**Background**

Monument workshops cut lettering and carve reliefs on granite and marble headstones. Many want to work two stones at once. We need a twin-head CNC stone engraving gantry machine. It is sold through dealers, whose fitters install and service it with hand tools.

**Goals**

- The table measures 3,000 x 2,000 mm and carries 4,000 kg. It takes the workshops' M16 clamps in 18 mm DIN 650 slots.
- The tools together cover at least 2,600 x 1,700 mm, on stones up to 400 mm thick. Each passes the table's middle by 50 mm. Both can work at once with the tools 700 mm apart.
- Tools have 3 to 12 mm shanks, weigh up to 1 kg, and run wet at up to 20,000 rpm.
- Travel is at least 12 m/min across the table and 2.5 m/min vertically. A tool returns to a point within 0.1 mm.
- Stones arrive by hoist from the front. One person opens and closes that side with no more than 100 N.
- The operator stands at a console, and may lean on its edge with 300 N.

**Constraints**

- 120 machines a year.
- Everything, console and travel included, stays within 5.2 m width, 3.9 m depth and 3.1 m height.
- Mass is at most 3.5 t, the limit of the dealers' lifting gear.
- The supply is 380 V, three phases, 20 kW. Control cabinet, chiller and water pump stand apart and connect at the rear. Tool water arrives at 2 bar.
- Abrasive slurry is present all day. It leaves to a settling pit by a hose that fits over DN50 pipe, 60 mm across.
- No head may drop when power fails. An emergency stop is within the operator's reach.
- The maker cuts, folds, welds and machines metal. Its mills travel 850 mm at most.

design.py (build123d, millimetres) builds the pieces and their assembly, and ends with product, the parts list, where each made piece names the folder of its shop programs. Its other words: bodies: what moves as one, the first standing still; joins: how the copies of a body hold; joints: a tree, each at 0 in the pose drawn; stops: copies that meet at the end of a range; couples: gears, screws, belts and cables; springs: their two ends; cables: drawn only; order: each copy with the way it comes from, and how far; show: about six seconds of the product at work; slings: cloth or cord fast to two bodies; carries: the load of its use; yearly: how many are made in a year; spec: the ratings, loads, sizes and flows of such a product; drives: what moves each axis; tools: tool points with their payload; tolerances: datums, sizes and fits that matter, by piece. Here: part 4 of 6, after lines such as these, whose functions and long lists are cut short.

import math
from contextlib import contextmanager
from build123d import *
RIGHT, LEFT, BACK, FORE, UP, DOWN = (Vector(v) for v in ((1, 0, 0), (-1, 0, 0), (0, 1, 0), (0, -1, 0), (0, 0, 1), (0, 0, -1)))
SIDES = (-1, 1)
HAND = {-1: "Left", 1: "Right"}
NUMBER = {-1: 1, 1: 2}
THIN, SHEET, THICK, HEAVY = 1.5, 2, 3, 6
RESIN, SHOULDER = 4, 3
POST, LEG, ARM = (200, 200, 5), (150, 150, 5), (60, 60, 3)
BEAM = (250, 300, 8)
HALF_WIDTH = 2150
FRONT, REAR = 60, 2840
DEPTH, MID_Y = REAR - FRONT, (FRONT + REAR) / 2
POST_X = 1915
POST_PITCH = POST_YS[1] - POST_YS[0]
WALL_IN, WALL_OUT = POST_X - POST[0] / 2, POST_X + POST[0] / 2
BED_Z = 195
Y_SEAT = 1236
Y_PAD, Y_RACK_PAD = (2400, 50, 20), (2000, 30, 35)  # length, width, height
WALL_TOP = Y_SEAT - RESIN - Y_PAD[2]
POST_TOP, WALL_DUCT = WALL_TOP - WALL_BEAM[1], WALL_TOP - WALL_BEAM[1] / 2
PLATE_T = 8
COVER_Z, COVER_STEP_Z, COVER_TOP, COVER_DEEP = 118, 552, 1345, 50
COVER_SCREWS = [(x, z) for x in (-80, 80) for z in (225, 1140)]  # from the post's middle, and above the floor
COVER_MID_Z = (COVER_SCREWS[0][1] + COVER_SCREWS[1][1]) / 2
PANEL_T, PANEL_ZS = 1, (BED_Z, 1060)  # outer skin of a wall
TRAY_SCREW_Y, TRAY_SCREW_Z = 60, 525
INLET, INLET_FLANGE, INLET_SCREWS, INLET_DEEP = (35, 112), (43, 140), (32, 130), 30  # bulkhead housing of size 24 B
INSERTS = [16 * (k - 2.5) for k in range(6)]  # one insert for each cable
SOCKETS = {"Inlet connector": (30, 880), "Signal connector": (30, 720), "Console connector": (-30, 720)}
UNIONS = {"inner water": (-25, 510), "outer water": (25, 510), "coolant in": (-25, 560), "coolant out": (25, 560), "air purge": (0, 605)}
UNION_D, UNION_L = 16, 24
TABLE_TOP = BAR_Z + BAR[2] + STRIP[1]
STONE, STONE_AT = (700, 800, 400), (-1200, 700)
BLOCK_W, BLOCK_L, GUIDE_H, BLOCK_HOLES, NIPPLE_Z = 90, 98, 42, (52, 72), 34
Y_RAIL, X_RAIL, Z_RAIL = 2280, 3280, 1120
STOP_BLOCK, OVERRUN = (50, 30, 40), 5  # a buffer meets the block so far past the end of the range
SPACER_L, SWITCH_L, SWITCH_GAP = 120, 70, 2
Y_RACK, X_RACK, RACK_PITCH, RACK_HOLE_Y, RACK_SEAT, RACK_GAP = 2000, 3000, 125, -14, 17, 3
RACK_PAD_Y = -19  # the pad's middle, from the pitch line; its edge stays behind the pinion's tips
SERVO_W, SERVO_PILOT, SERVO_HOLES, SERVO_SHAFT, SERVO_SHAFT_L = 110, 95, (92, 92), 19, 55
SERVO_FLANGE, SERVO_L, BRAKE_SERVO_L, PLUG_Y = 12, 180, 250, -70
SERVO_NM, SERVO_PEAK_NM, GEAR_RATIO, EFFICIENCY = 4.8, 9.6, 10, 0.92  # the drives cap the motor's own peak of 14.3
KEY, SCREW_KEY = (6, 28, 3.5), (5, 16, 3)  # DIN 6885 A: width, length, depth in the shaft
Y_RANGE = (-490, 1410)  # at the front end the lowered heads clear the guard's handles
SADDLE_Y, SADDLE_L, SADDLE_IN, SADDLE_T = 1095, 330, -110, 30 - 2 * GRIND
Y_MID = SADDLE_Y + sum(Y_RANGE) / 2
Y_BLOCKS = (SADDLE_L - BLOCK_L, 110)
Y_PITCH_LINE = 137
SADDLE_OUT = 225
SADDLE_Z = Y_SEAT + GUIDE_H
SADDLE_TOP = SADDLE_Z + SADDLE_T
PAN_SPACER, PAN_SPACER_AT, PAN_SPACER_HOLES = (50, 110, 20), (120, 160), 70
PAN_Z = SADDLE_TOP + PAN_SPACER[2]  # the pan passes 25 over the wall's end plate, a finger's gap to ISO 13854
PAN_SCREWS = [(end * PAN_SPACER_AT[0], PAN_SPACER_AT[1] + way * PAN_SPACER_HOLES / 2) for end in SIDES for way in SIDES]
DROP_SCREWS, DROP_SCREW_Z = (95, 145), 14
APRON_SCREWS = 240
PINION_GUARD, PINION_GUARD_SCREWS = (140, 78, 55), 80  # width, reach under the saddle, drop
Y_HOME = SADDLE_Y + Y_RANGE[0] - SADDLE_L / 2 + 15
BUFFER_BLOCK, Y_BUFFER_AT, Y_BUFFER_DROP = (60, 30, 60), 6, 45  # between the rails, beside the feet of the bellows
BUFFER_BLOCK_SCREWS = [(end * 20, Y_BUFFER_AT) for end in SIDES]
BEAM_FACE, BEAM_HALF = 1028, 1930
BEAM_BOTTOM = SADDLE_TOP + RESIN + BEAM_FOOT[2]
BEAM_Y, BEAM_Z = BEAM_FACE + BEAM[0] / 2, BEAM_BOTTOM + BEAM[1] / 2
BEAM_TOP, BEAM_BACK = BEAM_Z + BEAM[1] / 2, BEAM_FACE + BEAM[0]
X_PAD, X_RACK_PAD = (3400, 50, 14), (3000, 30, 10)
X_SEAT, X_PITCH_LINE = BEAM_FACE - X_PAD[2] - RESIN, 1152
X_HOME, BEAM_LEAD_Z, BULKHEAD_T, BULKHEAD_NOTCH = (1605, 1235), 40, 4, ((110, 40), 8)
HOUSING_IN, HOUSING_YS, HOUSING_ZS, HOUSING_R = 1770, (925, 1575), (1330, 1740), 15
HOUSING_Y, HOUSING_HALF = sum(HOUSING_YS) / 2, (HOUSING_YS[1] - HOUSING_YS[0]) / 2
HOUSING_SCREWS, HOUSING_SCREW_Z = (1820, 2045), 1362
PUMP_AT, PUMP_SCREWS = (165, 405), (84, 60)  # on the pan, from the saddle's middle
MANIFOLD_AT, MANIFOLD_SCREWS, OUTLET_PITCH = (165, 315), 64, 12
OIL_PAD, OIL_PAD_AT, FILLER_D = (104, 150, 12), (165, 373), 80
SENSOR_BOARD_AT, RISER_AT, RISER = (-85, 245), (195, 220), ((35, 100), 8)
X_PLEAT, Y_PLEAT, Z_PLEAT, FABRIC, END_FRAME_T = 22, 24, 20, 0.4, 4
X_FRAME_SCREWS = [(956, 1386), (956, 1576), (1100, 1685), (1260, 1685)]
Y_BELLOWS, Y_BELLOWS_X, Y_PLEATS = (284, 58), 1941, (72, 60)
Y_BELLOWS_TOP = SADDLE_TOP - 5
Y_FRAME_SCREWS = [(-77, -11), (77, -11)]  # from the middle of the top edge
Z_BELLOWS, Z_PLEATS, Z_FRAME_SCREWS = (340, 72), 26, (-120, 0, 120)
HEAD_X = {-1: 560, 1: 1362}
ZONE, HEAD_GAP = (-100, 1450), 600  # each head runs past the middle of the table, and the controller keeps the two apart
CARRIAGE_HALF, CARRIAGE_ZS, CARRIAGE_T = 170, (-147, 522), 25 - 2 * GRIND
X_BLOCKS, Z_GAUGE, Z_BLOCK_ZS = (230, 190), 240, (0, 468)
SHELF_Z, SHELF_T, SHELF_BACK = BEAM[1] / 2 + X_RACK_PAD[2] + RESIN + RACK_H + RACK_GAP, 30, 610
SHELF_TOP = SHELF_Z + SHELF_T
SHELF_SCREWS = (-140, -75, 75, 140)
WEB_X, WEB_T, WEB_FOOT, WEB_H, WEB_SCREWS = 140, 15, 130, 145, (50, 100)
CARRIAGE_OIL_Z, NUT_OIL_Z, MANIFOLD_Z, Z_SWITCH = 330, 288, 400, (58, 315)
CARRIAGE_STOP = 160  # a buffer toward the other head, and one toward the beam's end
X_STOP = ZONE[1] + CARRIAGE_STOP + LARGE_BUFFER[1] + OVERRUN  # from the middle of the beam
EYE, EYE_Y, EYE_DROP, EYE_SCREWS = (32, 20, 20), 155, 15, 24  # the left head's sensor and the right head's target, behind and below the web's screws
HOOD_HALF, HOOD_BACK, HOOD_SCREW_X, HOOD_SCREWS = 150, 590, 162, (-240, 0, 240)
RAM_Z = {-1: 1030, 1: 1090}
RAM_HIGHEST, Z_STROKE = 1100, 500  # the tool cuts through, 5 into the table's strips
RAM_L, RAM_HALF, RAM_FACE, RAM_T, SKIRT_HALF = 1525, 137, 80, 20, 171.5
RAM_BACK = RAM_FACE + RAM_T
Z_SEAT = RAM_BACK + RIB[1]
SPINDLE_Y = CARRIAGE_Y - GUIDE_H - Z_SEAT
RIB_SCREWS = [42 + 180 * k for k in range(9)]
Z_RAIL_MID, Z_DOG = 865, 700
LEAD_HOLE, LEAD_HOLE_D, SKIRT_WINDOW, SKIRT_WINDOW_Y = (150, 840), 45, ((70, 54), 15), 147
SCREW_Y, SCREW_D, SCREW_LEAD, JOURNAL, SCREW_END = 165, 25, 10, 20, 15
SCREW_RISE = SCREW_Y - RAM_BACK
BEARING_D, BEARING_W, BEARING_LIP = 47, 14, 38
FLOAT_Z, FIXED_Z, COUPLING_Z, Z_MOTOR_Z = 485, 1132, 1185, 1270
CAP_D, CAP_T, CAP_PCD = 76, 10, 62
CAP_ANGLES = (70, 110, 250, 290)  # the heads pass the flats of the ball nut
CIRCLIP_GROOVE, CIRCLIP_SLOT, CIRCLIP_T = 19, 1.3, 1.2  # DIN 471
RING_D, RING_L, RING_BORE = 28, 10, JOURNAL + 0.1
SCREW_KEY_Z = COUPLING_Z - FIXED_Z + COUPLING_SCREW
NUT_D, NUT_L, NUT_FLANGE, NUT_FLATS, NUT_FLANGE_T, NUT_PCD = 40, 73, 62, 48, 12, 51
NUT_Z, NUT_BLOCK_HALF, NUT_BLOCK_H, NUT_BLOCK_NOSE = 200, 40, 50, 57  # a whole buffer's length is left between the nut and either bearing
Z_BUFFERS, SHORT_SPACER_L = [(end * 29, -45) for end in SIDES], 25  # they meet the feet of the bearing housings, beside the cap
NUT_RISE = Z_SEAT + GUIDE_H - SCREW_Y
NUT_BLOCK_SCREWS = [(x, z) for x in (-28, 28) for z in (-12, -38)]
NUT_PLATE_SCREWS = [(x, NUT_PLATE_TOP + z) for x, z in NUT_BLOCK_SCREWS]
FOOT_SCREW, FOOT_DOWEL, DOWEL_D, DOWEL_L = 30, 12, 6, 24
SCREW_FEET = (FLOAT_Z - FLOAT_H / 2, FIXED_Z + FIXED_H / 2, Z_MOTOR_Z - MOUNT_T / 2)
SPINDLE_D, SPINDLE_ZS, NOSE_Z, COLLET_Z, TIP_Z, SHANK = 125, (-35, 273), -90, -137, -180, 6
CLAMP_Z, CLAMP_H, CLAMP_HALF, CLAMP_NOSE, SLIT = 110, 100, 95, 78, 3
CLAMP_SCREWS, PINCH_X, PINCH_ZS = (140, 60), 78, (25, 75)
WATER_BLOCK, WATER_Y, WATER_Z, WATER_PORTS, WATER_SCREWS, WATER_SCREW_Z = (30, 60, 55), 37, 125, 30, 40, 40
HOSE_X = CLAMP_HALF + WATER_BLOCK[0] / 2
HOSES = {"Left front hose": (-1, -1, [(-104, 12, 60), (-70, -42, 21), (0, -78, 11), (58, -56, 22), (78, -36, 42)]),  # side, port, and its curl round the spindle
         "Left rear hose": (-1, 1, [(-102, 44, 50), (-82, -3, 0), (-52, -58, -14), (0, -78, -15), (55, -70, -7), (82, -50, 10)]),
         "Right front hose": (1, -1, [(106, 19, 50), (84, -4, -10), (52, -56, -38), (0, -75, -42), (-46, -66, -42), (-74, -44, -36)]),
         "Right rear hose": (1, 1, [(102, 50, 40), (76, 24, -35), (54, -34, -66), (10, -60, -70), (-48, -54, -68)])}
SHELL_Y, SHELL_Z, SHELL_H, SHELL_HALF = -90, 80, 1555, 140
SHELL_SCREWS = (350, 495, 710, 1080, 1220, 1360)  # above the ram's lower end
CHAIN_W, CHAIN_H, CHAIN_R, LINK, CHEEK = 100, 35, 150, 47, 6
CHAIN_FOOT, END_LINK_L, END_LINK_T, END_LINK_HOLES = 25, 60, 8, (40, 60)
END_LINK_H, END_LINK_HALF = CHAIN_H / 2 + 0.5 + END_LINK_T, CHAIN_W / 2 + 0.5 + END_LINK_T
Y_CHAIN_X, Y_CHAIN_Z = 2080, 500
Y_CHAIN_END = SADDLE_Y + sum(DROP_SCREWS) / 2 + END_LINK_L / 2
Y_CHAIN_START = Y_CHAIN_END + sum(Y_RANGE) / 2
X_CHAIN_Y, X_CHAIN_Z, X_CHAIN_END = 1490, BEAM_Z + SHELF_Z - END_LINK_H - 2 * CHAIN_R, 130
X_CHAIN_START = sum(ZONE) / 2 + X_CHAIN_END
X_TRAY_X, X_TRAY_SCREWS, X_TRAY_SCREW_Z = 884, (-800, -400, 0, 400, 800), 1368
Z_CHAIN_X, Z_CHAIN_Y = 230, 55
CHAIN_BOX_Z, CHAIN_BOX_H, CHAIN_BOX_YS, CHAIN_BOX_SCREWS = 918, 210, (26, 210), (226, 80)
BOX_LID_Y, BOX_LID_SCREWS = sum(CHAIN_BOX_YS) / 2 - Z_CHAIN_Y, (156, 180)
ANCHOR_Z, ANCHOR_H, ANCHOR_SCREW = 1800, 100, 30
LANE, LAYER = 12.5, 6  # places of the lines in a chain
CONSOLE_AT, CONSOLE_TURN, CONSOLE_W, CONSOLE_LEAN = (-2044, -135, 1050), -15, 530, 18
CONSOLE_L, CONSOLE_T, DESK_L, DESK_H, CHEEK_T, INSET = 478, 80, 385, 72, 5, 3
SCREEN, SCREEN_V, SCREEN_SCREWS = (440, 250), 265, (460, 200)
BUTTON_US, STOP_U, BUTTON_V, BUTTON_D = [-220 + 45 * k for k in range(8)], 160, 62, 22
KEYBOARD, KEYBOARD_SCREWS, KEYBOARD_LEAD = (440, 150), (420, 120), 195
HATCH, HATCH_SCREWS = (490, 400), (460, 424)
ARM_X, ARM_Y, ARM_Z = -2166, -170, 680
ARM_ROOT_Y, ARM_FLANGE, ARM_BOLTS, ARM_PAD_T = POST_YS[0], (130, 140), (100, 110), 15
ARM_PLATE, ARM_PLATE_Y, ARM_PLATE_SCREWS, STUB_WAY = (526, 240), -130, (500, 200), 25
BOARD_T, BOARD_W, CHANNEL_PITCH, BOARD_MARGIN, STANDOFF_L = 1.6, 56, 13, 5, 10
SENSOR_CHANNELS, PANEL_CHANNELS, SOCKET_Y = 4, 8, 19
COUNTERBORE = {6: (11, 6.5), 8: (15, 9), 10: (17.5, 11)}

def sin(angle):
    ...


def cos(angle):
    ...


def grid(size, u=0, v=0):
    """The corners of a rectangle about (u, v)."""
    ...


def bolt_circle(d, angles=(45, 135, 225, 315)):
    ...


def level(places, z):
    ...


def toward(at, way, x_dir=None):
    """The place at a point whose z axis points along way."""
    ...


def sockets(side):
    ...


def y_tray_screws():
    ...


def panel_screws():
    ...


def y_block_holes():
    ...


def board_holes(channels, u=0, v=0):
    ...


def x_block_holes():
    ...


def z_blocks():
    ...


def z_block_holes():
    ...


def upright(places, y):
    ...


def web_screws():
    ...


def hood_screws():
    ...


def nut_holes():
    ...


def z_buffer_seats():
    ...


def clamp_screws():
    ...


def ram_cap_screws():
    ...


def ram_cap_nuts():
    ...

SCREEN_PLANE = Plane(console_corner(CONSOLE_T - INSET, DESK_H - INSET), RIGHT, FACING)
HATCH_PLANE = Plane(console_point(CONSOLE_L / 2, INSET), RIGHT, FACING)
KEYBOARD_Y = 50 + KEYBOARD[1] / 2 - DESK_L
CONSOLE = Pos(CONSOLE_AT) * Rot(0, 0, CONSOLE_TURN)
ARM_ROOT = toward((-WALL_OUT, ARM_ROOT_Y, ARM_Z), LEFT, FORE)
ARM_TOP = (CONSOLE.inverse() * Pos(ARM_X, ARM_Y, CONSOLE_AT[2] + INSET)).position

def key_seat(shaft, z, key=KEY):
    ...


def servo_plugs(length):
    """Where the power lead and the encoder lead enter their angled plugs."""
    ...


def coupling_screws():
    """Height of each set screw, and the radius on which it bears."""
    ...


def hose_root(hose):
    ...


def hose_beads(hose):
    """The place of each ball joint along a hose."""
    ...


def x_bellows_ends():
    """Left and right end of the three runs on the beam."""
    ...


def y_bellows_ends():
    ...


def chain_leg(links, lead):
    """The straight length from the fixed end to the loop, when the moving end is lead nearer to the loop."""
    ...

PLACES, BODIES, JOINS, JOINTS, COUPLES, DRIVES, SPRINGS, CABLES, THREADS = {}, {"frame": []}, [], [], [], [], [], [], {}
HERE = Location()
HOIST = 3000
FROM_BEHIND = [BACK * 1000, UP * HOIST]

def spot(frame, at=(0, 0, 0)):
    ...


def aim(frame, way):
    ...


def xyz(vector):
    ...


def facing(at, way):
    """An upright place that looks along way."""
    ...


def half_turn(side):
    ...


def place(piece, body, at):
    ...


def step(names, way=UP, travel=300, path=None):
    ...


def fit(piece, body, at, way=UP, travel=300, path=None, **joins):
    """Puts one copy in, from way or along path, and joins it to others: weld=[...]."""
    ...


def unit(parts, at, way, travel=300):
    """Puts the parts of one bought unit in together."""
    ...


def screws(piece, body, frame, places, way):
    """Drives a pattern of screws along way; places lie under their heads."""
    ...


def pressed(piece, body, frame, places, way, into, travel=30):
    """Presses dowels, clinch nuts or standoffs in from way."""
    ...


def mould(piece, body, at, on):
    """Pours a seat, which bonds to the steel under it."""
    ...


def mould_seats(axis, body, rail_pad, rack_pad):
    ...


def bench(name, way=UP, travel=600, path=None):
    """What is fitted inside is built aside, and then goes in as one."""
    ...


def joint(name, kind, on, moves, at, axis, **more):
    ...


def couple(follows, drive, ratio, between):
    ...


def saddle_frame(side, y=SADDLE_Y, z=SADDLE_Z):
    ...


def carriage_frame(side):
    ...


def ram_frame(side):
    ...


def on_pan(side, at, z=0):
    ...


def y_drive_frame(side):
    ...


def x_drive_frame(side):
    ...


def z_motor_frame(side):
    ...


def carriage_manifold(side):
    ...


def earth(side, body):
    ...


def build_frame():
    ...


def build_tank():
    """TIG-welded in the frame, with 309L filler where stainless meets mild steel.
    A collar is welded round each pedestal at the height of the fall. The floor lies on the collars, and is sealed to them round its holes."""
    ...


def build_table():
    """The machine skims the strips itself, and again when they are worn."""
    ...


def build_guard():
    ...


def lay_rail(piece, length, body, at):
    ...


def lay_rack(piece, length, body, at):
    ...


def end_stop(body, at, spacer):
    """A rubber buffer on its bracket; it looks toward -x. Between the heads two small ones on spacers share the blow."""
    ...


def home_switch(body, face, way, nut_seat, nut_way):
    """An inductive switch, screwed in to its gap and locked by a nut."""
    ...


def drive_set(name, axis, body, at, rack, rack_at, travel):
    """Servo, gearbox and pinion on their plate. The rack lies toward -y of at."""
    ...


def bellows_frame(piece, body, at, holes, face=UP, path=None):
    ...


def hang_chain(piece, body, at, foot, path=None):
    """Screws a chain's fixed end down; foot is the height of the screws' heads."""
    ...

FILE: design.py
def mount_board(piece, channels, body, at, sheet):
    """A board on four standoffs, which are pressed into a sheet that lies on at."""
    pressed("Standoff", body, at, level(board_holes(channels), 0), UP, sheet)
    fit(piece, body, at * Pos(0, 0, STANDOFF_L), aim(at, UP))
    screws("Cap screw M3x8", body, at, level(board_holes(channels), STANDOFF_L + BOARD_T), DOWN)


def y_rack_frame(side):
    return saddle_frame(side, Y_MID, WALL_TOP + Y_RACK_PAD[2] + RESIN) * Pos(0, Y_PITCH_LINE)


X_RACK_FRAME = Pos(0, X_PITCH_LINE, BEAM_TOP + X_RACK_PAD[2] + RESIN)


def build_wall_top(side):
    """Rails, rack and saddle of one wall, with the floor of its end housing."""
    saddle = saddle_frame(side)
    home_switch("frame", (side * POST_X, Y_HOME, SADDLE_Z - SWITCH_GAP), UP, (side * POST_X, Y_HOME, WALL_TOP), UP)
    lay_rack("Y rack", Y_RACK, "frame", y_rack_frame(side))
    for rail_side in SIDES:
        rail = Pos(side * POST_X + rail_side * Y_BLOCKS[1] / 2, Y_MID, Y_SEAT) * Rot(0, 0, 90)
        lay_rail("Y rail", Y_RAIL, "frame", rail)
        for end in (1, -1):
            along = SADDLE_Y + end * Y_BLOCKS[0] / 2 - Y_MID
            fit("Guide block", "bridge", rail * Pos(along, 0) * Rot(0, 0, half_turn(-end)), path=[FORE * (along + Y_RAIL / 2 + 60), UP * 300])
    with bench(f"{HAND[side].lower()} saddle"):
        fit("Buffer block", "bridge", saddle)
        for way in (LEFT, RIGHT):
            fit("Large buffer", "bridge", saddle * toward(way * BUFFER_BLOCK[0] / 2 + (0, Y_BUFFER_AT, -Y_BUFFER_DROP), way), aim(saddle, way), 30)
        plate = fit("Saddle", "bridge", saddle)
        screws("Cap screw M10x30", "bridge", saddle, level(BUFFER_BLOCK_SCREWS, SADDLE_T - COUNTERBORE[10][1]), DOWN)
    screws("Cap screw M10x30", "bridge", saddle, level(y_block_holes(), SADDLE_T - COUNTERBORE[10][1]), DOWN)
    fit("Saddle apron", "bridge", saddle * Pos(0, SADDLE_IN))
    screws("Button screw M6x10", "bridge", saddle, [(end * APRON_SCREWS / 2, SADDLE_IN - SHEET, DROP_SCREW_Z) for end in SIDES], BACK)
    if side < 0:  # the beam is squared about this one dowel; its other foot floats on the bolts until they are tightened
        pressed("Dowel 10x30", "bridge", saddle, [(0, 0, SADDLE_T - 16)], UP, plate)
    step([place("Pan spacer", "bridge", saddle * Pos(end * PAN_SPACER_AT[0], PAN_SPACER_AT[1], SADDLE_T)) for end in SIDES])
    with bench(f"{HAND[side].lower()} pan"):
        pan = fit(f"{HAND[side]} housing pan", "bridge", Pos(side * POST_X, SADDLE_Y, PAN_Z))
        fit("Lubricator pad", "bridge", on_pan(side, (OIL_PAD_AT[0], 0)), weld=[pan])
        mount_board("Sensor board", SENSOR_CHANNELS, "bridge", on_pan(side, SENSOR_BOARD_AT, -THICK), pan)
        for y, way in zip(HOUSING_YS, (BACK, FORE)):
            pressed("Clinch nut M6", "bridge", Pos(way * (THIN + THICK)), [(side * x, y, HOUSING_SCREW_Z) for x in HOUSING_SCREWS], way, pan, 15)
        fit("Riser trim", "bridge", on_pan(side, RISER_AT, -THICK), snap=[pan])
        pump = on_pan(side, PUMP_AT, OIL_PAD[2])
        fit("Lubricator", "bridge", pump)
        screws("Button screw M5x12", "bridge", pump, level(grid(PUMP_SCREWS), 5), DOWN)
        mount_manifold("Saddle manifold", "bridge", on_pan(side, MANIFOLD_AT, OIL_PAD[2]))
    screws("Cap screw M6x30", "bridge", saddle, level(PAN_SCREWS, PAN_Z + THICK - SADDLE_Z), DOWN)


def mount_manifold(piece, body, at):
    fit(piece, body, at, aim(at, UP))
    screws("Cap screw M5x25", body, at, [(end * MANIFOLD_SCREWS / 2, 0, 16) for end in SIDES], DOWN)


def x_rails():
    return [facing((0, X_SEAT, BEAM_Z + end * X_BLOCKS[1] / 2), FORE) for end in SIDES]


def build_bridge():
    with bench("beam"):
        beam = fit("Bridge beam", "bridge", Pos(0, BEAM_Y, BEAM_Z))
        fit("X rack pad", "bridge", Pos(0, X_PITCH_LINE + RACK_PAD_Y, BEAM_TOP), weld=[beam])
        for side, rail in zip(SIDES, x_rails()):
            fit("X rail pad", "bridge", rail * Pos(0, 0, -X_PAD[2] - RESIN), FORE, weld=[beam])
            fit("Stop block", "bridge", toward((side * (X_STOP + STOP_BLOCK[2] / 2), BEAM_FACE - STOP_BLOCK[0] / 2, BEAM_Z), RIGHT, FORE), FORE, weld=[beam])
            fit("Beam foot", "bridge", Pos(side * POST_X, SADDLE_Y, SADDLE_TOP + RESIN), DOWN, weld=[beam])
            fit("Beam rib", "bridge", Pos(side * WALL_IN, BEAM_Y, BEAM_Z), RIGHT * side, weld=[beam])
            fit("Bulkhead", "bridge", Pos(side * (HOUSING_IN + BULKHEAD_T / 2), BEAM_Y, BEAM_Z), UP, 600, weld=[beam])
        mould_seats("X", "bridge", X_PAD, X_RACK_PAD)
        for side in SIDES:
            mould("Foot seat", "bridge", Pos(side * POST_X, SADDLE_Y, SADDLE_TOP), f"Beam foot-{NUMBER[side]}")
            at = facing((side * (WALL_IN - PLATE_T / 2), X_HOME[1], BEAM_Z + BEAM_LEAD_Z), RIGHT * side)
            fit("Plate grommet", "bridge", at, RIGHT * side, snap=[f"Beam rib-{NUMBER[side]}"])
            at = facing((side * HOUSING_IN, X_CHAIN_Y, BEAM_BOTTOM), RIGHT * side)
            fit("Bulkhead trim", "bridge", at, DOWN, glue=[f"Bulkhead-{NUMBER[side]}"])
    bolts = [hole for side in SIDES for hole in grid(Y_BLOCKS[::-1], side * POST_X, SADDLE_Y)]
    screws("Cap screw M16x50", "bridge", Pos(0, 0, BEAM_BOTTOM), [(x, y, BEAM[2] * (abs(x) < BEAM_HALF and y > BEAM_FACE)) for x, y in bolts], DOWN)
    lay_rack("X rack", X_RACK, "bridge", X_RACK_FRAME)
    for rail in x_rails():
        lay_rail("X rail", X_RAIL, "bridge", rail)
        for side in SIDES:
            for end in (-1, 1):
                along = HEAD_X[side] + end * X_BLOCKS[0] / 2
                at = rail * Pos(side * along, 0) * Rot(0, 0, half_turn(-end * side))
                fit("Guide block", f"carriage {NUMBER[side]}", at, path=[RIGHT * side * (X_RAIL / 2 + 60 - along), FORE * 300])
    for side in SIDES:
        at = Vector(side * X_HOME[0], X_HOME[1], BEAM_TOP)
        home_switch("bridge", at + UP * (SHELF_Z - BEAM[1] / 2 - SWITCH_GAP), UP, at, UP)
        drive_set(f"Y{NUMBER[side]}", "Y", "bridge", y_drive_frame(side), f"Y rack-{NUMBER[side]}", y_rack_frame(side), BACK)
        edge = saddle_frame(side) * Pos(0, SADDLE_OUT)
        fit("Pinion guard", "bridge", edge, RIGHT * side)
        screws("Button screw M6x10", "bridge", edge, [(end * PINION_GUARD_SCREWS / 2, SHEET, DROP_SCREW_Z) for end in SIDES], FORE)
    joint("Y", "slide", "frame", "bridge", (0, SADDLE_Y, Y_SEAT), BACK, range=Y_RANGE)  # two drives in step, each with its own home switch


def build_carriage(side):
    n, at = NUMBER[side], carriage_frame(side)
    body, shelf, seat_depth = f"carriage {n}", carriage_frame(side) * Pos(0, 0, SHELF_Z), COUNTERBORE[10][1]
    with bench(body, FORE, 900):
        fit("Carriage plate", body, at)
        step([place("Guide block", body, at * toward((x, -GUIDE_H, z), BACK, DOWN if z else UP)) for x, z in z_blocks()], FORE)
        screws("Cap screw M10x25", body, at, upright(z_block_holes(), CARRIAGE_T - seat_depth), FORE)
        for end in SIDES:
            end_stop(body, at * toward((end * CARRIAGE_STOP, CARRIAGE_T, 0), BACK, LEFT * end), spacer=end != side)
        fit("Motor shelf", body, shelf, BACK)
        screws("Cap screw M10x30", body, at, [(x, seat_depth, SHELF_Z + SHELF_T / 2) for x in SHELF_SCREWS], BACK)
        step([place("Shelf web", body, at * Pos(end * WEB_X, CARRIAGE_T, SHELF_TOP)) for end in SIDES], BACK, 900)
        screws("Cap screw M8x30", body, at, [(x, COUNTERBORE[8][1], SHELF_TOP + z) for x, z in web_screws()], BACK)
        screws("Cap screw M8x45", body, shelf, [(x, CARRIAGE_T + y, 0) for x, y in web_screws()], UP)
        earth(side, body)
        mount_manifold("Carriage manifold", body, carriage_manifold(side))
        switch = spot(at, (-side * Z_SWITCH[0], CARRIAGE_T, Z_SWITCH[1]))
        home_switch(body, (switch.X, SPINDLE_Y + RAM_BACK + SPACER_L + SWITCH_GAP, switch.Z), FORE, switch, BACK)
        eye = shelf * toward((0, EYE_Y, 0), DOWN, LEFT * side)
        fit("Collision sensor" if side < 0 else "Sensor target", body, eye, DOWN, 60)
        screws("Cap screw M3x25", body, eye, [(end * EYE_SCREWS / 2, 0, EYE[2]) for end in SIDES], DOWN)
    screws("Cap screw M10x25", body, at, upright(x_block_holes(), seat_depth), BACK)
    in_the_way = HEAD_GAP - ZONE[0] - HEAD_X[-side]
    make_room = {"after": {f"X{NUMBER[-side]}": -side * in_the_way}} if in_the_way > 0 else {}
    joint(f"X{n}", "slide", "bridge", body, (at.position.X, X_SEAT, BEAM_Z), RIGHT, range=sorted(side * (x - HEAD_X[side]) for x in ZONE), **make_room)


def build_screw(side):
    """Ball screw, nut housing and bearings."""
    n = NUMBER[side]
    ram, carriage, turning = f"ram {n}", f"carriage {n}", f"Z{n} screw"
    axis = ram_frame(side) * Pos(0, SCREW_Y, 0)
    fixed, floating, keyed = axis * Pos(0, 0, FIXED_Z), axis * Pos(0, 0, FLOAT_Z), Rot(0, 0, 90 * side)
    nut_at, cap_at = carriage_frame(side) * Pos(0, -NUT_RISE, NUT_Z), fixed * Rot(180, 0, 0)
    screw, nut = place("Ball screw", turning, fixed * keyed), place("Ball nut", carriage, nut_at)
    step([screw, nut])
    fit("Nut housing", carriage, nut_at, DOWN)
    screws("Cap screw M6x20", carriage, nut_at, level(nut_holes(), NUT_FLANGE_T), DOWN)
    for places, way in z_buffer_seats():
        for piece, rise in (("Short hex spacer", 0), ("Buffer", SHORT_SPACER_L)):
            step([place(piece, carriage, nut_at * toward(way * rise + at, way)) for at in places], way, 30)
    fit("Nut plate", carriage, nut_at * Pos(0, NUT_RISE), BACK)
    screws("Cap screw M8x25", carriage, nut_at, upright(NUT_BLOCK_SCREWS, NUT_RISE - COUNTERBORE[8][1]), FORE)
    inner, _ = unit([("Floating bearing inner ring", turning), ("Floating bearing outer ring", ram)], floating * Pos(0, 0, -BEARING_W), DOWN)
    JOINS.append([inner, screw, "press"])
    fit("Circlip", turning, floating * Pos(0, 0, -BEARING_W - (CIRCLIP_SLOT + CIRCLIP_T) / 2), DOWN, 30, snap=[screw])
    fit("Floating bearing housing", ram, floating, DOWN)
    fit("Bearing cap", ram, cap_at)
    for k in (0, 1):
        unit([("Thrust bearing inner ring", turning), ("Thrust bearing outer ring", ram)], fixed * Pos(0, 0, k * BEARING_W), UP)
    fit("Fixed bearing housing", ram, fixed)
    screws("Cap screw M5x20", ram, cap_at, level(bolt_circle(CAP_PCD, CAP_ANGLES), CAP_T), DOWN)
    fit("Spacer ring", turning, fixed * Pos(0, 0, 2 * BEARING_W + RING_L) * Rot(180, 0, 0))
    fit("Lock nut", turning, fixed * Pos(0, 0, 2 * BEARING_W + RING_L))
    fit("Screw key", turning, fixed * keyed * key_seat(SCREW_END, SCREW_KEY_Z, SCREW_KEY), aim(keyed, RIGHT))
    fit("Coupling", turning, axis * Pos(0, 0, COUPLING_Z) * keyed)
    joint(turning, "hinge", ram, turning, fixed.position, UP)
    couple(turning, f"Z{n}", 360 / SCREW_LEAD, [screw, nut])


def build_ram(side):
    n, at, motor = NUMBER[side], ram_frame(side), z_motor_frame(side)
    body, carriage, turning = f"ram {n}", f"carriage {n}", f"Z{n} screw"
    rails = [at * toward((end * Z_GAUGE / 2, Z_SEAT, Z_RAIL_MID), BACK, UP) for end in SIDES]
    with bench(body, UP, 1200):
        plate = fit("Ram plate", body, at * Pos(0, RAM_FACE))
        fit("Hex spacer", body, at * toward((-side * Z_SWITCH[0], RAM_BACK, Z_DOG), BACK), BACK)
        earth(side, body)
        with bench(f"screw {n}", BACK):
            build_screw(side)
        fit("Z motor mount", body, at * Pos(0, SCREW_Y, Z_MOTOR_Z), BACK)
        screws("Cap screw M10x35", body, at, [(end * FOOT_SCREW, RAM_FACE, z) for end in SIDES for z in SCREW_FEET], BACK)
        # Once the screw runs true, the dowel holes are drilled and reamed through plate and housing together
        pressed("Dowel 6x24", body, at, [(end * FOOT_DOWEL, RAM_BACK + DOWEL_L / 2 - 1, z) for end in SIDES for z in SCREW_FEET], FORE, plate, 40)
        by = unit([("Brake servo stator", body), ("Brake servo rotor", turning)], motor, UP)
        screws("Cap screw M8x25", body, motor, level(grid(SERVO_HOLES), SERVO_FLANGE), DOWN)
        screws("Set screw M6x8", turning, motor, [(0, radius + 8, COUPLING_Z - Z_MOTOR_Z + z) for z, radius in coupling_screws()], FORE)
        step([place("Ram rib", body, at * Pos(end * Z_GAUGE / 2, RAM_BACK)) for end in SIDES], BACK)
        screws("Cap screw M8x35", body, at, [(end * Z_GAUGE / 2, RAM_FACE, z) for end in SIDES for z in RIB_SCREWS], BACK)
        for rail in rails:
            lay_rail("Z rail", Z_RAIL, body, rail)
    screws("Cap screw M8x35", carriage, carriage_frame(side), [(x, CARRIAGE_T, NUT_Z + z) for x, z in NUT_PLATE_SCREWS], FORE)
    drive_set(f"X{n}", f"X{n}", carriage, x_drive_frame(side), "X rack-1", X_RACK_FRAME, RIGHT)
    top, thrust = RAM_HIGHEST - RAM_Z[side], 2000 * math.pi * EFFICIENCY / SCREW_LEAD
    joint(f"Z{n}", "slide", carriage, body, (at.position.X, SPINDLE_Y + Z_SEAT, BEAM_Z), UP, range=[top - Z_STROKE, top])
    DRIVES.append({"joint": f"Z{n}", "by": by, "rated": round(SERVO_NM * thrust), "peak": round(SERVO_PEAK_NM * thrust), "speed": 50, "brake": True})


def build_spindle(side):
    n, at = NUMBER[side], ram_frame(side)
    body, turning, clamp_at = f"ram {n}", f"spindle {n}", ram_frame(side) * Pos(0, 0, CLAMP_Z)
    clamp = fit("Spindle clamp", body, clamp_at, FORE)
    screws("Cap screw M10x35", body, clamp_at, upright(clamp_screws(), RAM_BACK), FORE)
    by = unit([("Spindle motor", body), ("Spindle shaft", turning)], at, UP, 400)
    JOINS.append([clamp, by[0], "clamp"])
    screws("Cap screw M10x100", body, clamp_at, [(PINCH_X, -CLAMP_NOSE, z) for z in PINCH_ZS], BACK)
    collet = fit("Collet", turning, at * Pos(0, 0, COLLET_Z + 8), DOWN, 60)
    fit("Collet nut", turning, at * Pos(0, 0, COLLET_Z), DOWN, 60)
    if side < 0:
        fit("Engraving bit", turning, at * Pos(0, 0, TIP_Z), DOWN, 60, clamp=[collet])
    for end in SIDES:
        block = at * Pos(end * HOSE_X, WATER_Y, WATER_Z)
        hoses = {hose: at * Pos(hose_root(hose)) for hose in HOSES if HOSES[hose][0] == end}
        with bench(f"{HAND[end].lower()} hoses {n}", path=[DOWN * 400, FORE * 300, UP * HOIST]):
            step([name for hose, root in hoses.items() for name in (place(hose, body, root), place("Nozzle", body, root * hose_beads(hose)[-1]))])
            fit("Water block", body, block)
            for way in SIDES:
                fit("Screw plug", body, block * toward((0, way * WATER_BLOCK[1] / 2, WATER_BLOCK[2] / 2), BACK * way), BACK * way, 30)
            fit("Push fitting", body, block * Pos(0, 0, WATER_BLOCK[2]))
        screws("Cap screw M5x40", body, block, [(end * WATER_BLOCK[0] / 2, way * WATER_SCREWS / 2, WATER_SCREW_Z) for way in SIDES], LEFT * end)
    joint(turning, "hinge", body, turning, at.position, DOWN)
    DRIVES.append({"joint": turning, "by": by, "rated": 2.2, "peak": 2.5, "speed": 144000, "brake": False})


def close_head(side):
    n, at, base = NUMBER[side], ram_frame(side), carriage_frame(side)
    body, carriage, out = f"ram {n}", f"carriage {n}", RIGHT * side
    box_screws = [(side * SKIRT_HALF, CHAIN_BOX_SCREWS[0], CHAIN_BOX_Z + end * CHAIN_BOX_SCREWS[1]) for end in SIDES]
    fit(f"{HAND[-side]} ram skirt", body, at * Pos(-side * RAM_HALF, RAM_FACE), -out, 150)
    with bench(f"chain skirt {n}", out, 150):
        skirt = fit(f"{HAND[side]} chain skirt", body, at * Pos(side * RAM_HALF, RAM_FACE))
        pressed("Clinch nut M5", body, at * Pos(-side * THIN, 0), box_screws, -out, skirt, 15)
        fit("Skirt trim", body, at * facing((side * (SKIRT_HALF - THIN), SKIRT_WINDOW_Y, LEAD_HOLE[1]), out), out, snap=[skirt])
    top, bottom = at * Pos(0, RAM_BACK, RAM_L), at * Pos(0, RAM_BACK, -THICK)
    with bench(f"ram cap {n}"):
        cap = fit("Ram cap", body, top)
        pressed("Clinch nut M4", body, top, level(ram_cap_nuts(), THICK), UP, cap)
        fit("Ram sign", body, top * Pos(0, SCREW_RISE, THICK), glue=[cap])
    screws("Button screw M6x12", body, top, level(ram_cap_screws(), THICK), DOWN)
    with bench(f"drip plate {n}", path=[DOWN * 60, *FROM_BEHIND]):
        drip = fit("Drip plate", body, bottom)
        pressed("Clinch nut M4", body, bottom, level(ram_cap_nuts(), 0), DOWN, drip)
    screws("Button screw M6x12", body, bottom, level(ram_cap_screws(), 0), UP)
    shell = at * Pos(0, SHELL_Y, SHELL_Z)
    with bench(f"head cover {n}", FORE):
        mask = fit("Head mask", body, shell)
        upper, lower = (fit(piece, body, shell, BACK, weld=[mask]) for piece in ("Upper valley panel", "Lower valley panel"))
        fit("Head blister", body, shell, FORE, weld=[lower])
        cheeks = [fit(f"{HAND[end]} head side", body, shell * Pos(end * (SHELL_HALF - THIN), 0), RIGHT * end, weld=[mask, lower]) for end in SIDES]
        fit("Head crown", body, shell * Pos(0, 0, SHELL_H), BACK, weld=[mask, upper, *cheeks])
    for end in SIDES:
        screws("Button screw M5x12", body, at, [(end * SHELL_HALF, RAM_FACE + RAM_T / 2, z) for z in SHELL_SCREWS], LEFT * end)
    with bench(f"hood {n}", BACK, 900):
        roof = fit("Hood roof", carriage, base * Pos(0, CARRIAGE_T, CARRIAGE_ZS[1]))
        for end in SIDES:
            fit("Hood side", carriage, base * Pos(end * HOOD_HALF, (CARRIAGE_T + HOOD_BACK) / 2, SHELF_TOP) * Rot(0, 0, half_turn(end)), RIGHT * end, weld=[roof])
    screws("Button screw M5x10", carriage, base, level(hood_screws(), SHELF_TOP + THIN), DOWN)
    holes, low = [(x, CARRIAGE_T / 2, END_FRAME_T) for x in Z_FRAME_SCREWS], base * Pos(0, 0, CARRIAGE_ZS[1])
    frames = [bellows_frame("Z bellows frame", carriage, low, holes), bellows_frame("Z bellows frame", body, at * Pos(0, Z_SEAT + GUIDE_H, RAM_L) * Rot(0, 180, 0), holes)]
    fit(f"{HAND[side]} Z bellows", carriage, low * Pos(0, 0, END_FRAME_T), BACK, glue=frames)
    under, foot = base * Pos(0, 0, CARRIAGE_ZS[0]) * Rot(0, 180, 0), at * Pos(0, Z_SEAT + GUIDE_H)
    frames = [bellows_frame("Lower Z bellows frame", carriage, under, holes), bellows_frame("Lower Z bellows frame", body, foot, holes)]
    fit(f"{HAND[side]} lower Z bellows", carriage, under * Pos(0, 0, END_FRAME_T), BACK, glue=frames)
    flip, anchor = Rot(0, half_turn(side), 0), base * Pos(side * CARRIAGE_HALF, CARRIAGE_T / 2, ANCHOR_Z - BEAM_Z)
    fit("Chain anchor", carriage, anchor * flip, out, 150)
    screws("Button screw M6x12", carriage, anchor * flip, [(THICK, 0, end * ANCHOR_SCREW) for end in SIDES], LEFT)
    link = at * toward((side * Z_CHAIN_X, Z_CHAIN_Y, CHAIN_BOX_Z), FORE, UP)
    box = at * Pos(side * (Z_CHAIN_X + END_LINK_HALF), Z_CHAIN_Y, CHAIN_BOX_Z) * flip
    with bench(f"chain box {n}", out):
        lid_screws = [(0, y, z) for y, z in grid(BOX_LID_SCREWS, BOX_LID_Y)]
        pressed("Clinch nut M5", body, box, lid_screws, LEFT, fit("Chain box", body, box), 15)
        fit("Chain end link", body, link, -out)
        screws("Button screw M5x8", body, box, [(THIN, 0, end * END_LINK_HOLES[0] / 2) for end in SIDES], LEFT)
        fit("Chain box lid", body, box * Pos(THIN, 0), out)
        screws("Button screw M5x6", body, box * Pos(2 * THIN, 0), lid_screws, LEFT)
    screws("Button screw M5x6", body, at * Pos(side * THIN, 0), box_screws, -out)
    start = toward((link.position.X, SPINDLE_Y + Z_CHAIN_Y + 2 * CHAIN_R, ANCHOR_Z - CHAIN_FOOT), FORE, UP)
    hang_chain(f"{HAND[side]} Z chain", carriage, start, CHAIN_H / 2 + THICK)


def close_wall(side):
    """Outer skin, chains, bellows and covers of one side."""
    out, turn, n = RIGHT * side, Rot(0, 0, half_turn(side)), NUMBER[side]
    wall, under = Pos(side * WALL_OUT, MID_Y) * turn, -CHAIN_H / 2 - SHEET
    fit("Wall panel" if side > 0 else "Console wall panel", "frame", wall * Pos(0, 0, BED_Z), out)
    screws("Button screw M5x8", "frame", wall, [(PANEL_T, y, z) for y, z in panel_screws()], LEFT)
    for bay in SIDES:
        fit("Y chain tray", "frame", wall * Pos(PANEL_T, bay * POST_PITCH / 2, Y_CHAIN_Z - CHAIN_H / 2) * Rot(0, 0, -90), out)
    screws("Button screw M5x8", "frame", wall, [(PANEL_T + SHEET, y, TRAY_SCREW_Z) for y in y_tray_screws()], LEFT)
    hang_chain("Y chain", "frame", toward((side * Y_CHAIN_X, Y_CHAIN_START, Y_CHAIN_Z), UP, FORE), under, [UP * 40, out * 300])
    link = toward((side * Y_CHAIN_X, Y_CHAIN_END - END_LINK_L / 2, Y_CHAIN_Z + 2 * CHAIN_R), UP, FORE)
    hanger = Pos(side * (POST_X + SADDLE_OUT), link.position.Y, SADDLE_Z + DROP_SCREW_Z) * turn
    fit("Chain end link", "bridge", link, path=[UP * 60, out * 300])
    fit("Chain hanger", "bridge", hanger, out)
    screws("Button screw M6x16", "bridge", hanger, [(HEAVY, y - sum(DROP_SCREWS) / 2, 0) for y in DROP_SCREWS], LEFT)
    screws("Button screw M5x12", "bridge", link, level(grid(END_LINK_HOLES), END_LINK_H + HEAVY), DOWN)
    fit("X chain tray", "bridge", Pos(side * X_TRAY_X, BEAM_BACK, X_CHAIN_Z - CHAIN_H / 2), BACK)
    screws("Button screw M5x10", "bridge", HERE, [(side * X_TRAY_X + x, BEAM_BACK + SHEET, X_TRAY_SCREW_Z) for x in X_TRAY_SCREWS], FORE)
    start = toward((side * X_CHAIN_START, X_CHAIN_Y, X_CHAIN_Z), UP, -out)
    hang_chain(f"{HAND[side]} X chain", "bridge", start, under)
    fit("Chain end link", f"carriage {n}", x_link_frame(side))
    holes = level(Y_FRAME_SCREWS, END_FRAME_T)
    for piece, (y0, y1), bodies in zip(("Front Y bellows", "Rear Y bellows"), y_bellows_ends(), (("frame", "bridge"), ("bridge", "frame"))):
        ends = [facing((side * Y_BELLOWS_X, y, Y_BELLOWS_TOP), way) for y, way in ((y0, BACK), (y1, FORE))]
        frames = [bellows_frame("Y bellows frame", body, end, holes, path=[aim(end, UP) * 400, UP * 600]) for body, end in zip(bodies, ends)]
        fit(piece, "bridge", ends[side > 0] * Pos(0, 0, END_FRAME_T), out, 400, glue=frames)
    fit(f"{HAND[side]} post cover", "frame", Pos(side * POST_X, 0, COVER_Z), FORE)
    screws("Button screw M10x16", "frame", Pos(side * POST_X, 0), upright(COVER_SCREWS, 0), BACK)
    earth(side, "frame")
    earth(side, "bridge")
    fit("Plate grommet", "frame", facing((side * Y_BELLOWS_X, REAR, WALL_DUCT), BACK), BACK, snap=[f"Wall end plate-{2 * n}"])
    with bench(f"rear cover {n}", BACK):
        fit("Rear cover" if side > 0 else "Console rear cover", "frame", Pos(side * POST_X, REAR + FRONT, COVER_MID_Z) * Rot(180, half_turn(side), 0))
        for piece, (x, z) in sockets(side).items():
            at = facing((side * (Y_CHAIN_X + x), REAR + FRONT, z), BACK)
            fit(piece, "frame", at, BACK)
            screws("Button screw M4x8", "frame", at, level(grid(INLET_SCREWS), -SHEET), UP)
        for line, (x, z) in UNIONS.items():
            at = facing((side * (Y_CHAIN_X + x), REAR + FRONT, z), BACK)
            fit("Air union" if line == "air purge" else "Water union", "frame", at, BACK)
            fit("Union nut", "frame", at * toward((0, 0, -SHEET), DOWN), FORE)
    screws("Button screw M10x16", "frame", Pos(side * POST_X, 0), upright(COVER_SCREWS, REAR + FRONT), FORE)


def x_link_frame(side):
    return Pos(side * (HEAD_X[side] + X_CHAIN_END - END_LINK_L / 2), X_CHAIN_Y, X_CHAIN_Z + 2 * CHAIN_R)


X_RUNS = {"Left X bellows": ("bridge", "carriage 1"), "Middle X bellows": ("carriage 1", "carriage 2"), "Right X bellows": ("carriage 2", "bridge")}


def carriage_first(bodies):
    return bodies[::-1] if bodies[0] == "bridge" else bodies

def close_beam():
    for (piece, bodies), ends in zip(X_RUNS.items(), x_bellows_ends()):
        frames = []
        for body, x, hand in zip(bodies, ends, (1, -1)):
            holes = [(hand * END_FRAME_T, y - BEAM_Y, z - BEAM_Z) for y, z in X_FRAME_SCREWS]
            frames.append(bellows_frame(f"{HAND[hand]} X bellows frame", body, Pos(x, BEAM_Y, BEAM_Z), holes, RIGHT * hand))
        fit(piece, carriage_first(bodies)[0], facing((ends[0] + END_FRAME_T, BEAM_Y, BEAM_Z), RIGHT), UP, 600, glue=frames)
    for side in SIDES:
        at = Pos(side * HOUSING_IN, HOUSING_Y, HOUSING_ZS[1])
        with bench(f"{HAND[side].lower()} end housing"):
            shell = fit(f"{HAND[side]} end housing", "bridge", at)
            fit("Housing cap", "bridge", at * Rot(0, 0, half_turn(side)) * Pos(HALF_WIDTH - HOUSING_R - HOUSING_IN, 0), RIGHT * side, weld=[shell])
            fit("Filler plug", "bridge", on_pan(side, PUMP_AT, HOUSING_ZS[1] - THIN - PAN_Z - THICK), snap=[shell])
        for y, way in zip(HOUSING_YS, (BACK, FORE)):
            screws("Button screw M6x10", "bridge", HERE, [(side * x, y, HOUSING_SCREW_Z) for x in HOUSING_SCREWS], way)


BUTTONS = ("Start button", "Push button", "Push button", "Push button", "Push button", "Push button", "Push button", "Status lamp")
HATCH_FRAME = CONSOLE * Location(HATCH_PLANE.offset(-SHEET))
PANEL_FRAME = CONSOLE * Location(SCREEN_PLANE)


def build_console():
    root = ARM_ROOT * Pos(0, 0, ARM_PAD_T)
    top, front = CONSOLE * Pos(0, 0, INSET), aim(PANEL_FRAME, UP)
    with bench("console arm", LEFT):
        last = fit("Console flange", "frame", root)
        last = fit("Console stub", "frame", Pos(ARM_X, ARM_ROOT_Y, ARM_Z), LEFT, weld=[last])
        last = fit("Console arm", "frame", Pos(ARM_X, ARM_Y, ARM_Z) * Rot(0, 0, 90), FORE, weld=[last])
        last = fit("Console post", "frame", toward((ARM_X, ARM_Y, ARM_Z), BACK, UP), weld=[last])
        fit("Console plate", "frame", top * Pos(0, 0, -PLATE_T), weld=[last])
        fit("Stub grommet", "frame", Pos(-Y_CHAIN_X, ARM_ROOT_Y, ARM_Z - ARM[1] / 2), DOWN, 30, snap=["Console stub-1"])
        fit("Plate grommet", "frame", CONSOLE * Pos(ARM_TOP + DOWN * PLATE_T), UP, 30, snap=["Console plate-1"])
    screws("Cap screw M10x20", "frame", root, level(grid(ARM_BOLTS), PLATE_T), DOWN)
    with bench("console"):
        desk = CONSOLE * Pos(0, KEYBOARD_Y, DESK_H - INSET)
        with bench("console face"):
            face = fit("Console face", "frame", CONSOLE)
            pressed("Clinch nut M4", "frame", desk, level(grid(KEYBOARD_SCREWS), -SHEET), DOWN, face)
        with bench("console base", DOWN):
            base = fit("Console base", "frame", CONSOLE)
            pressed("Clinch nut M4", "frame", HATCH_FRAME, level(grid(HATCH_SCREWS), 2 * SHEET), UP, base)
            pressed("Clinch nut M6", "frame", top, level(grid(ARM_PLATE_SCREWS, v=ARM_PLATE_Y), SHEET), UP, base)
        for end in SIDES:
            fit("Console cheek", "frame", CONSOLE * Pos(end * (CONSOLE_W + CHEEK_T) / 2, 0), aim(CONSOLE, RIGHT * end), weld=[face, base])
        fit("Screen", "frame", PANEL_FRAME * Pos(0, SCREEN_V), front)
        screws("Button screw M4x8", "frame", PANEL_FRAME, level(grid(SCREEN_SCREWS, v=SCREEN_V), -SHEET), UP)
        for piece, u in zip((*BUTTONS, "Emergency stop"), (*BUTTON_US, STOP_U)):
            fit(piece, "frame", PANEL_FRAME * Pos(u, BUTTON_V), front)
            fit("Button nut", "frame", PANEL_FRAME * toward((u, BUTTON_V, -SHEET), DOWN), -front)
        fit("Keyboard", "frame", desk)
        screws("Button screw M4x8", "frame", desk, level(grid(KEYBOARD_SCREWS), 4), DOWN)
        with bench("console hatch", -front):
            hatch = fit("Console hatch", "frame", HATCH_FRAME)
            mount_board("Panel board", PANEL_CHANNELS, "frame", HATCH_FRAME, hatch)
        screws("Button screw M4x8", "frame", HATCH_FRAME, level(grid(HATCH_SCREWS), 0), UP)
    screws("Cap screw M6x16", "frame", top, level(grid(ARM_PLATE_SCREWS, v=ARM_PLATE_Y), -PLATE_T), UP)


def build_machine():
    build_frame()
    build_tank()
    build_guard()
    build_table()
    mould_seats("Y", "frame", Y_PAD, Y_RACK_PAD)
    for side in SIDES:
        build_wall_top(side)
    build_bridge()
    for side in SIDES:
        close_wall(side)
    for side in SIDES:
        build_carriage(side)
        screws("Cap screw M5x35", f"carriage {NUMBER[side]}", x_link_frame(side), level(grid(END_LINK_HOLES), END_LINK_H + SHELF_T), DOWN)
    close_beam()
    for side in SIDES:
        build_ram(side)
        build_spindle(side)
        close_head(side)
    build_console()
    strips = [f"Table strip-{k + 1}" for k, at in enumerate(PLACES["Table strip"]) if abs(at.position.X - STONE_AT[0]) < STONE[0] / 2]
    fit("Marble block", "frame", Pos(*STONE_AT, TABLE_TOP), path=[UP * 420, FORE * 1800], rests=strips)


# ---------------------------------------------------------------- cables and hoses

POWER, SIGNAL, SENSOR, EARTH, WATER, OIL = "orange rubber", "green rubber", "black rubber", "#9cc020 plastic", "red rubber", "white plastic"
HEAD_LINES = {"Z encoder": (6, SENSOR), "Z power": (10, SENSOR), "inner water": (8, WATER), "coolant in": (8, "blue rubber"),
              "coolant out": (8, WATER), "outer water": (8, WATER), "spindle power": (11, SENSOR), "air purge": (4, "blue rubber")}
SOCKET_LINES = {"Inlet connector": ("spindle power", "Z power", "X power", "Y power", "bridge earth", "frame earth"),
                "Signal connector": ("Z encoder", "X encoder", "Y encoder", "sensor trunk", "Y home"),
                "Console connector": ("screen supply and data", "stop circuit", "button trunk")}


def cable(name, d, finish, *points):
    CABLES.append({"name": name, "d": d, "finish": finish, "through": [[body, xyz(at), xyz(Vector(way).normalized())] for body, at, way in points]})


def via(body, frame, at, way):
    return body, spot(frame, at), aim(frame, way)


def mirrored(side, *points):
    return [(body, *(Vector(side * v.X, v.Y, v.Z) for v in map(Vector, (at, way)))) for body, at, way in points]


def ribbon(side, stations, lane, layer):
    """One line of the flat bundle that passes stations (body, middle, way, across), which are given for the right side."""
    return mirrored(side, *[(body, Vector(at) + across * lane * LANE + way.cross(across) * layer * LAYER, way) for body, at, way, across in stations])


def through_chain(fixed, moving, start, along, up, across, links, lead):
    centre = Vector(start) + along * chain_leg(links, lead) + up * CHAIN_R
    loop = [(fixed if angle <= 90 else moving, centre + (along * sin(angle) - up * cos(angle)) * CHAIN_R, along * cos(angle) + up * sin(angle), across) for angle in range(0, 181, 45)]
    return [(fixed, start, along, across), *loop, (moving, Vector(start) + along * lead + up * 2 * CHAIN_R, -along, across)]


def board_socket(channels, k):
    return (k - (channels - 1) / 2) * CHANNEL_PITCH, -SOCKET_Y


def plug_end(body, motor, length, lead):
    x, y, z = servo_plugs(length)[lead]
    return via(body, motor, (x, y - 12, 0), UP), via(body, motor, (x, y, z), UP)


def entry(line):
    """Where a line begins inside the right rear cover."""
    if line in UNIONS:
        x, z = UNIONS[line]
        return Vector(Y_CHAIN_X + x, REAR + FRONT - UNION_L, z)
    socket = next(socket for socket, lines in SOCKET_LINES.items() if line in lines)
    x, z = SOCKETS[socket]
    return Vector(Y_CHAIN_X + x, REAR + FRONT - INLET_DEEP, z + INSERTS[SOCKET_LINES[socket].index(line)])
